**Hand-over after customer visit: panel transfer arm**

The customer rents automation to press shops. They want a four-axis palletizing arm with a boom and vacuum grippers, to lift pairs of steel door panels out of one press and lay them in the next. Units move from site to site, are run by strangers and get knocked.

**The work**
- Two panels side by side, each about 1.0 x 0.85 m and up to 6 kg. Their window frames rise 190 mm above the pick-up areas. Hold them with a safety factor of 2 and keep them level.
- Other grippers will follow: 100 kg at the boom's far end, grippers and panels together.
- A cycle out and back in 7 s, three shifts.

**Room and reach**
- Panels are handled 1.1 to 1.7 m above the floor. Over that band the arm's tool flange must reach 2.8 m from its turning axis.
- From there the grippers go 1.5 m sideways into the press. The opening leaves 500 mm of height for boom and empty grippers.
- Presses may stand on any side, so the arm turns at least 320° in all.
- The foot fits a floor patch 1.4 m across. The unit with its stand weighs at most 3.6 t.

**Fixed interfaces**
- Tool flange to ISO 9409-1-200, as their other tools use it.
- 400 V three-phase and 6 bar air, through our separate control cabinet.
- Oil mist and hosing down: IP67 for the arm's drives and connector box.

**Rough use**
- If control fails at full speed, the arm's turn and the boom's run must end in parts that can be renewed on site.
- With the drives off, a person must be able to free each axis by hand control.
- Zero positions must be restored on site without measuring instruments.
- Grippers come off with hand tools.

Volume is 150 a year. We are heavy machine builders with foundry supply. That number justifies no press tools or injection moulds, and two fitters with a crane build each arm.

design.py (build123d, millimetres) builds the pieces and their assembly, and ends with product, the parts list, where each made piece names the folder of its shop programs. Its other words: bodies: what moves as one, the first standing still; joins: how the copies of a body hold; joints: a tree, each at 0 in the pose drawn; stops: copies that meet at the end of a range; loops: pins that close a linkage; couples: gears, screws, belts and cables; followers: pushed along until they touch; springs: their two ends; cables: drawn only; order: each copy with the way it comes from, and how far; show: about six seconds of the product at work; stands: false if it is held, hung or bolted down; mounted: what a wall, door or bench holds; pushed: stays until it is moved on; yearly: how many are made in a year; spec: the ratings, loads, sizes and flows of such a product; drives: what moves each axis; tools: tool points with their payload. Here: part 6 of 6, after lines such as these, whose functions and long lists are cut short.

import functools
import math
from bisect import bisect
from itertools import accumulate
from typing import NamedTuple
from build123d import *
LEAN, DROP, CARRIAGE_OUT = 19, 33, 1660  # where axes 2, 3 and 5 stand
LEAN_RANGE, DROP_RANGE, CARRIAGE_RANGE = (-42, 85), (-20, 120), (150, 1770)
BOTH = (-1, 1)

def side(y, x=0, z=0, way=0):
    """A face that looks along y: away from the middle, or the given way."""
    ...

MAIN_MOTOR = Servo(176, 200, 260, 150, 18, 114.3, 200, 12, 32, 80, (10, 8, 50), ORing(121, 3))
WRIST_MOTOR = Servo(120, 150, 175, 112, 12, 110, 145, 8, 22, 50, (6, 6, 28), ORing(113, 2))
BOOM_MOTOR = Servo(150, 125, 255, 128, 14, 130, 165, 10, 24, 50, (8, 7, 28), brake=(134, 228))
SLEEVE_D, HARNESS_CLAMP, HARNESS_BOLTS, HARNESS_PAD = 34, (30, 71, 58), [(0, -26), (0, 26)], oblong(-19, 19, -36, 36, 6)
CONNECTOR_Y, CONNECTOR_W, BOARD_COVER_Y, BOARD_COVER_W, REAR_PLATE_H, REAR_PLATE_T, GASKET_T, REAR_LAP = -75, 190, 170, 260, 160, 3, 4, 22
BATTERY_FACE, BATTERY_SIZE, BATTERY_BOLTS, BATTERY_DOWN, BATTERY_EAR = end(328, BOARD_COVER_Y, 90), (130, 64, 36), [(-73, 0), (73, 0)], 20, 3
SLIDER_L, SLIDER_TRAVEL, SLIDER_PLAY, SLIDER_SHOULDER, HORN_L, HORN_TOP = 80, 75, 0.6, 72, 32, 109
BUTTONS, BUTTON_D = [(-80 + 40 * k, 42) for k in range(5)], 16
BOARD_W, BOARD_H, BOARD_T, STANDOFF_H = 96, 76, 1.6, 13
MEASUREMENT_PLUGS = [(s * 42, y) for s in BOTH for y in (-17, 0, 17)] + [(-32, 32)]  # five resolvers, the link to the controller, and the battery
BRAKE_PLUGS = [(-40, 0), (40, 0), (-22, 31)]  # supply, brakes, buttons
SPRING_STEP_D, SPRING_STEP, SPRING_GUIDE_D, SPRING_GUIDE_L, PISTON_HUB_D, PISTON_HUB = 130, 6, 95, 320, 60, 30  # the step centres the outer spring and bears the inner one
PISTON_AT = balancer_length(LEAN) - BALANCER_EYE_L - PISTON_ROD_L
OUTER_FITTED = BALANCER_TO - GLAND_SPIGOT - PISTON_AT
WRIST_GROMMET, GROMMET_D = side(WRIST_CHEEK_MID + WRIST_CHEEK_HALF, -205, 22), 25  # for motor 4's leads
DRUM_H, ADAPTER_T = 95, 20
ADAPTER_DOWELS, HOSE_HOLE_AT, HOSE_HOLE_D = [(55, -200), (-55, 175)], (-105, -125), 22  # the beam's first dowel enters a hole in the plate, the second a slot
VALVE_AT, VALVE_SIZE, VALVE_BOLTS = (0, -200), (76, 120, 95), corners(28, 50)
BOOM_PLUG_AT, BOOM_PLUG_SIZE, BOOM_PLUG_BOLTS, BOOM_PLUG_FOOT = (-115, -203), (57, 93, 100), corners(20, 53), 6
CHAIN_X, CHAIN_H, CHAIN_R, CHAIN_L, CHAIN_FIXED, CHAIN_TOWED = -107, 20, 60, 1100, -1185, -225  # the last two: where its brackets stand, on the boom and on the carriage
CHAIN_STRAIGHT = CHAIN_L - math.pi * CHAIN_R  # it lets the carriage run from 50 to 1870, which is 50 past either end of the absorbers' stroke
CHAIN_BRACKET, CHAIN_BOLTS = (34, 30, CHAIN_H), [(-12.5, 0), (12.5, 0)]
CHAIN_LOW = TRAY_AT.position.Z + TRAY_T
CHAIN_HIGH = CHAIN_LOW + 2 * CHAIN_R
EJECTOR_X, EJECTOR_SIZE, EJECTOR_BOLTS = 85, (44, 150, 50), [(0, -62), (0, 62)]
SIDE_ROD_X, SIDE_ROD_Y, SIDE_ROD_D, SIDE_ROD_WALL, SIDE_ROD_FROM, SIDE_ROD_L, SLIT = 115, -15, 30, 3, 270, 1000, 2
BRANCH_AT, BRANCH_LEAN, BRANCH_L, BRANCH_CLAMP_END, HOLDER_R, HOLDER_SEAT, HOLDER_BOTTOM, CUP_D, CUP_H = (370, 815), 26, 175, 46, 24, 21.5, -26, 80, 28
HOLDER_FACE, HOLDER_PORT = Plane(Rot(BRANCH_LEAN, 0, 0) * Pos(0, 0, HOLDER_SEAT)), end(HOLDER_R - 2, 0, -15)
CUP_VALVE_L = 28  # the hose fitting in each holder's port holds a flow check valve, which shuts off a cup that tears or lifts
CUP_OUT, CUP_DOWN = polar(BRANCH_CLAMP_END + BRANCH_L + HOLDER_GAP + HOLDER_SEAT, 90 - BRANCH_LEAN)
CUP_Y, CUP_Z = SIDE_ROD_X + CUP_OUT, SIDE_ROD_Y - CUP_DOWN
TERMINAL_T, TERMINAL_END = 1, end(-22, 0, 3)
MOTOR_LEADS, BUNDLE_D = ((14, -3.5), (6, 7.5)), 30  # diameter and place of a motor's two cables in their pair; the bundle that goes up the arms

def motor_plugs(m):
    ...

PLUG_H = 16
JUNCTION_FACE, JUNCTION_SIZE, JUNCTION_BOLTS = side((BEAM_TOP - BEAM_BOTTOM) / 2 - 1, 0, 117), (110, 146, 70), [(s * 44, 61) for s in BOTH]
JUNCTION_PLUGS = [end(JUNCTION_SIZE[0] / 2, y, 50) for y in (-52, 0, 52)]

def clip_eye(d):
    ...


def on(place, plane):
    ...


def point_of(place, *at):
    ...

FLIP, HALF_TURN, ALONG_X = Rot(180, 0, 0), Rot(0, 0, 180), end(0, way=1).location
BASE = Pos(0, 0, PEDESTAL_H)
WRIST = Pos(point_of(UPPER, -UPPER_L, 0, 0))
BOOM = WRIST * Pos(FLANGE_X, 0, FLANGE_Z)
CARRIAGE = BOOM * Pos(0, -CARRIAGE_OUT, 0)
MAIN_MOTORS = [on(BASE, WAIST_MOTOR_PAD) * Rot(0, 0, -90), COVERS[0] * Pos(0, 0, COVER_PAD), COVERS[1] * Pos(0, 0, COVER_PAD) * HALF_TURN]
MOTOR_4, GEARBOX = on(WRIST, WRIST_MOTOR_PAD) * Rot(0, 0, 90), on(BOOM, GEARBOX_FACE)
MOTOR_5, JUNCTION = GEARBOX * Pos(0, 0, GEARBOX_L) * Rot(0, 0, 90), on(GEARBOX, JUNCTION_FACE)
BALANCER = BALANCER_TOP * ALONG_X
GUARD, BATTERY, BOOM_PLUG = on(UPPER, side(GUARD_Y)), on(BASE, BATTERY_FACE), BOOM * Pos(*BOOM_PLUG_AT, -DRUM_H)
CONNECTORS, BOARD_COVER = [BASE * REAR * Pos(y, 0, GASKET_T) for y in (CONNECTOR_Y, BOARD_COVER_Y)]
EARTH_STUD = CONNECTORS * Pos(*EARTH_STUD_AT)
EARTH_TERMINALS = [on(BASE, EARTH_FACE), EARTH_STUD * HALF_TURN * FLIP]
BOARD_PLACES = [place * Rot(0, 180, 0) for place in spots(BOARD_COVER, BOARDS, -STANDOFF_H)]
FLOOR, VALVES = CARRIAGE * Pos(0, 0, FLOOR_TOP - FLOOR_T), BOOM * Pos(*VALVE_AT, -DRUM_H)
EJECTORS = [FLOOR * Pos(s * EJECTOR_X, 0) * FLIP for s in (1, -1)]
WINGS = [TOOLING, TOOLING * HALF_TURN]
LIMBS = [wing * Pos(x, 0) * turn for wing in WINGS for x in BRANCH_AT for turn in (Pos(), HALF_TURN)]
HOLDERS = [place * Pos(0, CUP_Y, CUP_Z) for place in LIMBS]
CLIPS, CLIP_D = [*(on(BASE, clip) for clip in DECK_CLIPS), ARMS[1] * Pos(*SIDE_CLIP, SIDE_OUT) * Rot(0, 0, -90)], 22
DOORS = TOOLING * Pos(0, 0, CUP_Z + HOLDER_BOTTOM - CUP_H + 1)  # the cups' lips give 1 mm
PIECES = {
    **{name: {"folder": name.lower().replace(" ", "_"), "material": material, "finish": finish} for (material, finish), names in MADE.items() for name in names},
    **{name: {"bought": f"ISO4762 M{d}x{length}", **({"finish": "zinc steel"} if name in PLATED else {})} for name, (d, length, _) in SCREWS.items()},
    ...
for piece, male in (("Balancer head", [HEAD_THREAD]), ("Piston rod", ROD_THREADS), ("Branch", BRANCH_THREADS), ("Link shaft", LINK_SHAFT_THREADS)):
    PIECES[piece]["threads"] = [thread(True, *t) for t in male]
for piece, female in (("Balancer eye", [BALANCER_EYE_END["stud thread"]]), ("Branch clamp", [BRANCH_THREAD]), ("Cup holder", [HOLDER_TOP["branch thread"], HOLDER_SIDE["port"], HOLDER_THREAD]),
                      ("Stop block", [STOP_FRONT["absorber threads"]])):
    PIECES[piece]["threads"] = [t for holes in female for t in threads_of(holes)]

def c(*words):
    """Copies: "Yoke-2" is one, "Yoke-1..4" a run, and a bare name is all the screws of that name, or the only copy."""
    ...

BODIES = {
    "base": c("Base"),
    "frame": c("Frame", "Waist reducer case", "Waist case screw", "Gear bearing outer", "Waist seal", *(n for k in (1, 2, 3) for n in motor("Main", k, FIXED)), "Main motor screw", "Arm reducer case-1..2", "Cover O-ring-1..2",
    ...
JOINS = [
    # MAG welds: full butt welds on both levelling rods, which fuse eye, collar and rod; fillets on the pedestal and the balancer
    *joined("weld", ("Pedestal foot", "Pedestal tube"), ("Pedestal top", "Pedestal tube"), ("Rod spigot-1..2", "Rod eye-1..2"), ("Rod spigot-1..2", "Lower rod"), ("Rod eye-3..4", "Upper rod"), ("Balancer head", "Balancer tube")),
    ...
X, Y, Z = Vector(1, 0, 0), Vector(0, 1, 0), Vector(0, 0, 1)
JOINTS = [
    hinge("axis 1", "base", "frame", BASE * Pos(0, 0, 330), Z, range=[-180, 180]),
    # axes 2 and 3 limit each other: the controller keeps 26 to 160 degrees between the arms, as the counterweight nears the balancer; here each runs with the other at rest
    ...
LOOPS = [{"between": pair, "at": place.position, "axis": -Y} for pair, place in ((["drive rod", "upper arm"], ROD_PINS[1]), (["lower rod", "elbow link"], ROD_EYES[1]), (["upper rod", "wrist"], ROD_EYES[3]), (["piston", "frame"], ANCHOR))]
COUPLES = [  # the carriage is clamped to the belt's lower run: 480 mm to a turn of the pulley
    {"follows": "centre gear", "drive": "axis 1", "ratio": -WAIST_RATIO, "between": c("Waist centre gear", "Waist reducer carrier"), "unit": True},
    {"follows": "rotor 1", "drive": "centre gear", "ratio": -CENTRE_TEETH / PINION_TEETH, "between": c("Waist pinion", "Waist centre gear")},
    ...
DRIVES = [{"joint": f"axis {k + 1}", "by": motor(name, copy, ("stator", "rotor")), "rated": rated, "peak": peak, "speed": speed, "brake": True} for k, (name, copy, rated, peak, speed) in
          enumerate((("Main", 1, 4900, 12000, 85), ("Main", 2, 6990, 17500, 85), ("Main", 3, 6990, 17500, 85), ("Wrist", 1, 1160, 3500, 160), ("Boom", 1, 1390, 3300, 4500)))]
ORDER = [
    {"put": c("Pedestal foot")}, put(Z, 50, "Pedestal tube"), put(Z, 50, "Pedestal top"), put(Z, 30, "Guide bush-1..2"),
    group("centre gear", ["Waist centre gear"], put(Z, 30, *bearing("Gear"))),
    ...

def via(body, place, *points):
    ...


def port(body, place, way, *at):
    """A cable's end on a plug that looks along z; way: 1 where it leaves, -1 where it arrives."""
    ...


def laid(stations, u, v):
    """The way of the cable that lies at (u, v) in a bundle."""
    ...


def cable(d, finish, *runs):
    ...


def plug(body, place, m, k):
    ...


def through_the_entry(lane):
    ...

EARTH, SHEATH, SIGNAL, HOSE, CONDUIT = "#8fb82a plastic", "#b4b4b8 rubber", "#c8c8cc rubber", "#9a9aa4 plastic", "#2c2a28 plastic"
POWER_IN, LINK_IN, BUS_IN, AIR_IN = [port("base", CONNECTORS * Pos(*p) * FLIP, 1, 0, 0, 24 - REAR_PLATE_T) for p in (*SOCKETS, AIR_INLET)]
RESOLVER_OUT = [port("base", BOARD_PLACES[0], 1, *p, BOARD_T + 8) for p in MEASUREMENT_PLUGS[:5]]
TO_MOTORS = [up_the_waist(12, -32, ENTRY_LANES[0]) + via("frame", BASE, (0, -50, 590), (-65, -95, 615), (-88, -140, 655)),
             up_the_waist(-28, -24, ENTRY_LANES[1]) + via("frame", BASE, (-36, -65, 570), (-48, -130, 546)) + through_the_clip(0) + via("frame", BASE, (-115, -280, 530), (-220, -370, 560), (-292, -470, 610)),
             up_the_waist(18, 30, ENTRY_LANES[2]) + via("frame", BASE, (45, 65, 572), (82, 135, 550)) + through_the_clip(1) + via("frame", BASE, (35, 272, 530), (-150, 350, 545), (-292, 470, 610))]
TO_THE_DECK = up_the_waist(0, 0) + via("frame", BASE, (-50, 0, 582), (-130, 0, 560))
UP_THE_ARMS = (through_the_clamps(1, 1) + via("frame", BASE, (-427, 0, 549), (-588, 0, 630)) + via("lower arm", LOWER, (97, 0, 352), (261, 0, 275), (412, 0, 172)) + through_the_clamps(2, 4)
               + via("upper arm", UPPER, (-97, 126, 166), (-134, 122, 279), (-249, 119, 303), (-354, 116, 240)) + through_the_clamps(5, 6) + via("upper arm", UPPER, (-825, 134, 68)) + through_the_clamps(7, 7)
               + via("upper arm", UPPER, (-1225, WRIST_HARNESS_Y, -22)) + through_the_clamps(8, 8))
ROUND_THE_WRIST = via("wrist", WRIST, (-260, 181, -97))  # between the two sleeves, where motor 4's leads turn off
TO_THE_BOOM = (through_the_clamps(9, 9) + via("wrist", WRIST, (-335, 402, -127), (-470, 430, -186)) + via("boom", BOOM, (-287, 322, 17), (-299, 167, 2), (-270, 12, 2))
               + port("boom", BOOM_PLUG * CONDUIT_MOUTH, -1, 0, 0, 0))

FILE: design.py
AIR, POWER_5, POWER_4, BUS, RESOLVER_4, RESOLVER_5 = [laid(TO_THE_DECK + UP_THE_ARMS + ROUND_THE_WRIST + TO_THE_BOOM, *slot) for slot in ((-8.5, 0), (1.5, -8.5), (9.8, -1), (-2, 9.5), (6, 8), (1.5, 1))]
ROUND_THE_DRUM = (port("boom", on(BOOM_PLUG, side(BOOM_PLUG_SIZE[1] / 2, -12, 30)), 1, 0, 0, 0) + via("boom", BOOM, (-135, -80, -68), (-135, 20, -78), (-75, 125, -78), (30, 172, -72))
                  + port("boom", on(JUNCTION, side(JUNCTION_SIZE[1] / 2, 0, 46)), -1, 0, 0, 0))


def to_motor_4(line, k, v, bow):
    """Out of the bundle, through the grommet in the wrist's lever, and up into an angled plug; v: its place in the grommet."""
    return (line[:len(TO_THE_DECK + UP_THE_ARMS)] + via("wrist", WRIST, *bow) + [station for z in (6, -42) for station in port("wrist", on(WRIST, WRIST_GROMMET), -1, 0, v, z)]
            + port("wrist", on(MOTOR_4, motor_plugs(WRIST_MOTOR)[k]) * side(-12, 0, PLUG_H / 2).location, -1, 0, 0, 0))


def in_the_chain(x):
    """From the fixed bracket along the tray, round the rolling bend, and back to the towed bracket."""
    fixed, towed, low, high = CHAIN_FIXED - CHAIN_BRACKET[1] / 2, CHAIN_TOWED - CHAIN_BRACKET[1] / 2, CHAIN_LOW + CHAIN_H / 2, CHAIN_HIGH + CHAIN_H / 2
    bend = (fixed + CARRIAGE_OUT + towed - CHAIN_STRAIGHT) / 2
    return ([("boom", point_of(BOOM, x, fixed, low), -Y)]
            + [("carriage", point_of(CARRIAGE, x, y, z), way) for y, z, way in ((bend, low, -Y), (bend - CHAIN_R, low + CHAIN_R, Z), (bend, high, Y), (towed, high, Y))])


def to_the_carriage(u):
    """From the valve block down through the adapter plate, through the chain, and by the carriage's clip to its left ejector; u: its place across the chain."""
    x, (hole_x, hole_y), low, high = CHAIN_X + u, HOSE_HOLE_AT, CHAIN_LOW + CHAIN_H / 2, CHAIN_HIGH + CHAIN_H / 2
    return (port("boom", on(VALVES, side(40.5, -u, 62)), 1, 0, 0, 0)
            + [("boom", point_of(BOOM, *p), way) for p, way in (((-48, hole_y - u + 6, -33), -X), ((hole_x + u, hole_y - u, -85), -Z), ((x, hole_y - u, low + 48), -Z), ((x, hole_y - 50, low), -Y), ((x, CHAIN_FIXED + 30, low), -Y))]
            + in_the_chain(x) + [("carriage", point_of(CARRIAGE, x, CHAIN_TOWED + 18, high), Y)] + via("carriage", CARRIAGE, (u - 138, u - 178, high - 2), (u - 178, u - 155, -120))
            + [("carriage", point_of(CLIPS[2], along, clip_eye(CLIP_D)[1] - u, clip_eye(CLIP_D)[2]), -Z) for along in (-11, 11)]
            + via("carriage", CARRIAGE, (-165, u - 122, -295), (-135, u - 128, -338)) + port("carriage", on(EJECTORS[1], side(EJECTOR_SIZE[1] / 2, -u - 8, 25)), -1, 0, 0, 0))


def to_a_cup(k):
    wing, limb, lane = WINGS[k // 4], LIMBS[k], (24, -24, 8, -8)[k % 4]
    beside, branch = BRANCH_AT[k % 4 // 2] + math.copysign(26, lane), [(x, SIDE_ROD_X + CUP_OUT * t, SIDE_ROD_Y - CUP_DOWN * t) for x, t in ((26, 0.4), (CUP_VALVE_L + 10, 0.7))]
    return (via("carriage", wing, (EJECTOR_X + EJECTOR_SIZE[0] / 2, lane, -115), (160, lane, -115), (240, lane, -80), (275, lane, -74), (beside - 55, lane, -72), (beside - 5, math.copysign(85, lane), -66))
            + via("carriage", limb, *branch, (CUP_VALVE_L + 46, CUP_Y - 6, CUP_Z + 12)) + port("carriage", on(HOLDERS[k], HOLDER_PORT), -1, 0, 0, CUP_VALVE_L))


CABLES = [
    *(cable(d, finish, source, laid(way, u, 0), plug("frame", place, MAIN_MOTOR, j)) for way, place, resolver in zip(TO_MOTORS, MAIN_MOTORS, RESOLVER_OUT)
      for j, ((d, u), finish, source) in enumerate(zip(MOTOR_LEADS, (SHEATH, SIGNAL), (POWER_IN, resolver)))),
    cable(BUNDLE_D, CONDUIT, through_the_entry(0)),  # a sleeve that is moulded round the arms' bundle
    cable(4, EARTH, POWER_IN, via("base", BASE, (450, -190, 115), (360, -195, 92)), port("base", on(EARTH_TERMINALS[0], TERMINAL_END), -1, 0, 0, 0)),
    cable(4, EARTH, POWER_IN, via("base", EARTH_STUD, (10, 15, -60), (36, 0, -25)), port("base", on(EARTH_TERMINALS[1], TERMINAL_END), -1, 0, 0, 0)),
    cable(10, SHEATH, POWER_IN, to_motor_4(POWER_4, 1, -3, [(-268, 178, -55), (-240, 172, 8)])), cable(6, SIGNAL, RESOLVER_OUT[3], to_motor_4(RESOLVER_4, 0, 5, [(-256, 172, -52), (-234, 164, 0)])),
    cable(11, SHEATH, POWER_IN, POWER_5), cable(6, SIGNAL, RESOLVER_OUT[4], RESOLVER_5), cable(8, SIGNAL, BUS_IN, BUS), cable(12, HOSE, AIR_IN, AIR),
    cable(SLEEVE_D, SIGNAL, UP_THE_ARMS), cable(SLEEVE_D, CONDUIT, TO_THE_BOOM),  # close-fitting polyurethane sleeves
    cable(11, CONDUIT, [(body, point + Z * 6, way) for body, point, way in ROUND_THE_DRUM]), cable(6, CONDUIT, [(body, point - Z * 4, way) for body, point, way in ROUND_THE_DRUM]),
    *(cable(d, CONDUIT, port("boom", on(JUNCTION, JUNCTION_PLUGS[k]), 1, 0, 0, 2 * PLUG_H), via("boom", BOOM, bow), plug("boom", MOTOR_5, BOOM_MOTOR, k)) for k, (d, bow) in enumerate(((11, (250, 320, -145)), (6, (215, 305, -122))))),
    *(cable(d, CONDUIT, via("boom", BOOM, *((x, VALVE_AT[1] + y, 30 - DRUM_H) for x in (BOOM_PLUG_AT[0] + BOOM_PLUG_SIZE[0] / 2, VALVE_AT[0] - VALVE_SIZE[0] / 2)))) for y, d in ((-10.5, 12), (10.5, 8))),
    cable(CHAIN_H, CONDUIT, in_the_chain(CHAIN_X)), *(cable(d, CONDUIT, to_the_carriage(u)) for u, d in ((3.5, 8), (-4.5, 6))),
    *(cable(d, CONDUIT, via("carriage", FLOOR, *((s * (EJECTOR_X - EJECTOR_SIZE[0] / 2), y, -28) for s in BOTH))) for y, d in ((25, 8), (-25, 6))),
    *(cable(6, HOSE, to_a_cup(k)) for k in range(len(HOLDERS))),
    cable(6, SIGNAL, LINK_IN, via("base", BOARD_COVER, (-150, 10, -90)), port("base", BOARD_PLACES[0], -1, *MEASUREMENT_PLUGS[5], BOARD_T + 8)),
    cable(4, SHEATH, port("base", BATTERY, 1, 0, -BATTERY_DOWN, BATTERY_SIZE[2]), port("base", BOARD_PLACES[0], -1, *MEASUREMENT_PLUGS[6], BOARD_T + 8)),
    *(cable(7, SHEATH, POWER_IN, via("base", BOARD_COVER, (-230, y, -95), (-20, y, -95)), port("base", BOARD_PLACES[1], -1, *p, BOARD_T + 10)) for p, y in zip(BRAKE_PLUGS, (20, 8))),
    *(cable(3, SIGNAL, port("base", BOARD_COVER * Pos(x, y) * FLIP, 1, 0, 0, 24 - REAR_PLATE_T), via("base", BOARD_COVER, (x / 2 + 37, 31, -42)), port("base", BOARD_PLACES[1], -1, *BRAKE_PLUGS[2], BOARD_T + 8)) for x, y in BUTTONS),
]

product = {
    "name": "Four-axis palletizing robot with linear transfer boom and vacuum tooling",
    "yearly": 150,
    "pieces": PIECES,
    "bodies": BODIES,
    "joins": JOINS,
    "joints": JOINTS,
    "loops": LOOPS,
    "couples": COUPLES,
    "followers": [{"joint": "stop slider", "between": c("Stop slider", "Stop dog"), "pushed": True}],
    "stops": [*({"joint": "axis 5", "at": out - CARRIAGE_OUT, "between": ["Carriage floor-1", absorber]} for out, absorber in zip(CARRIAGE_RANGE, ("Shock absorber-3", "Shock absorber-1"))),
              *({"joint": "stop slider", "at": s * SLIDER_TRAVEL, "between": ["Stop slider-1", tube]} for s, tube in zip(BOTH, c("Crush tube-1..2")))],
    "springs": [{"copy": name, "from": ["piston", point_of(BALANCER, 0, 0, PISTON_AT + step)], "to": ["balancer", point_of(BALANCER, 0, 0, PISTON_AT + OUTER_FITTED - step)]}
                for name, step in (("Outer spring-1", 0), ("Inner spring-1", SPRING_STEP))],
    "drives": DRIVES,
    # 100 kg is what the carriage and the drives bear, with tooling made to suit the work. These cups are for panels of up to 6 kg each:
    # at 13.8 m/s2, a friction of 0.5 and a factor of 2, the two doors ask 820 N of their 1840
    "tools": [{"on": "Carriage floor-1", "at": DOORS.position, "payload_kg": 100}],
    # Rails, all from the controller's cabinet through the sockets in the base:
    #   400 V three-phase from five drive modules, Power socket: 20 A rated and 50 A peak for each of axes 1 to 3, 13 and 31 A for axis 5 (12 poles of 73 A); 6.5 and 20 A for axis 4 (3 poles of 22 A)
    #   24 V 5 A for the brakes, Power socket (3 poles), to the Brake board: a release line from the safety board, and the buttons' line from a key switch on the cabinet, each with a 6.3 A fuse
    #   A standby battery in the cabinet, 24 V 7 Ah, feeds the key switch through a power cut; the release line is not on it, and goes dead so that the brakes shut
    #   24 V 0.5 A and RS-422, Signal socket-1, to the Measurement board, which makes 12 V and 3.3 V; the Battery's 10.8 V keep the turn counts
    #   24 V 1 A and fieldbus, Signal socket-2, and air at 6 bar, Air inlet: through the Boom connector to the valve block
    #   Protective earth, Power socket: by 6 mm2 to the Earth terminals on the base and the connector plate, and in each motor's cable to its case
    # Motors 1 to 3: drive modules 1 to 3, 14 mm cables (4 x 4 + 4 x 0.5 mm2). Motor 4: module 4, 10 mm (4 x 1.5 + 4 x 0.25).
    # Motor 5: module 5, 11 mm (4 x 2.5 + 4 x 0.25), by way of the Boom connector and the junction box.
    # The modules are fused in the cabinet, and each trips on its motor's thermistor, which has a pair in the motor's cable (the socket's last 10 poles).
    # Brakes 1 to 5: Brake board outputs 1 to 5, by a 7 mm branch and the other pair in each motor's cable; while the key is turned, buttons 1 to 5 release them by hand, 3 mm leads.
    # The key blocks the drive modules and closes a contactor in the cabinet, which shorts the windings of motors 2 and 3; the buttons' line runs through its auxiliary contact.
    # Resolvers 1 to 5: Measurement board inputs 1 to 5, 6 mm cables (3 screened pairs).
    # Ejector valves and vacuum switches: the valve block's node, by a 6 mm cable in the energy chain, beside their 8 mm air hose; vacuum by 6 mm hoses.
    # The robot works inside a fence. Its gate, and the stop buttons on cabinet and pendant, have two channels: the drives brake and hold,
    # the release line opens, and the contactors drop once the brakes are shut (stop category 1).
    "cables": CABLES,
    "order": ORDER,
    "show": [{"move": {"axis 2": -4, "axis 3": -16}, "seconds": 0.8},
             {"move": {"axis 1": -10, "axis 2": -14, "axis 3": -10, "axis 4": -80, "axis 5": -1450}, "seconds": 1.3},
             {"move": {"axis 1": -35, "axis 2": 12, "axis 3": -22, "axis 4": -145, "axis 5": 60}, "seconds": 1.3},
             {"move": {"axis 2": 18, "axis 3": -4}, "seconds": 0.8},
             {"move": {"axis 1": 0, "axis 2": 0, "axis 3": 0, "axis 4": 0, "axis 5": 0}, "seconds": 1.8}],
    "stands": False,
    "mounted": ["Pedestal foot-1"],
    "spec": {"grams": 3220000, "volts": 400, "ip": 67,  # the IP number is that of the arm's drives and connector box; the boom's rails and belt lie open
             "mates": [["Turning disc-1", "PCD 200"]],
             "loads": [{"on": name, "newtons": 500, "way": -Z} for name in c("Crossarm-1..2")],
             "flows": [{"of": "air", "bar": -0.6, "in": point_of(HOLDERS[0], 0, 0, HOLDER_BOTTOM - 12), "out": point_of(on(HOLDERS[0], HOLDER_PORT), 0, 0, CUP_VALVE_L - 2), "bore": 3}]},
}
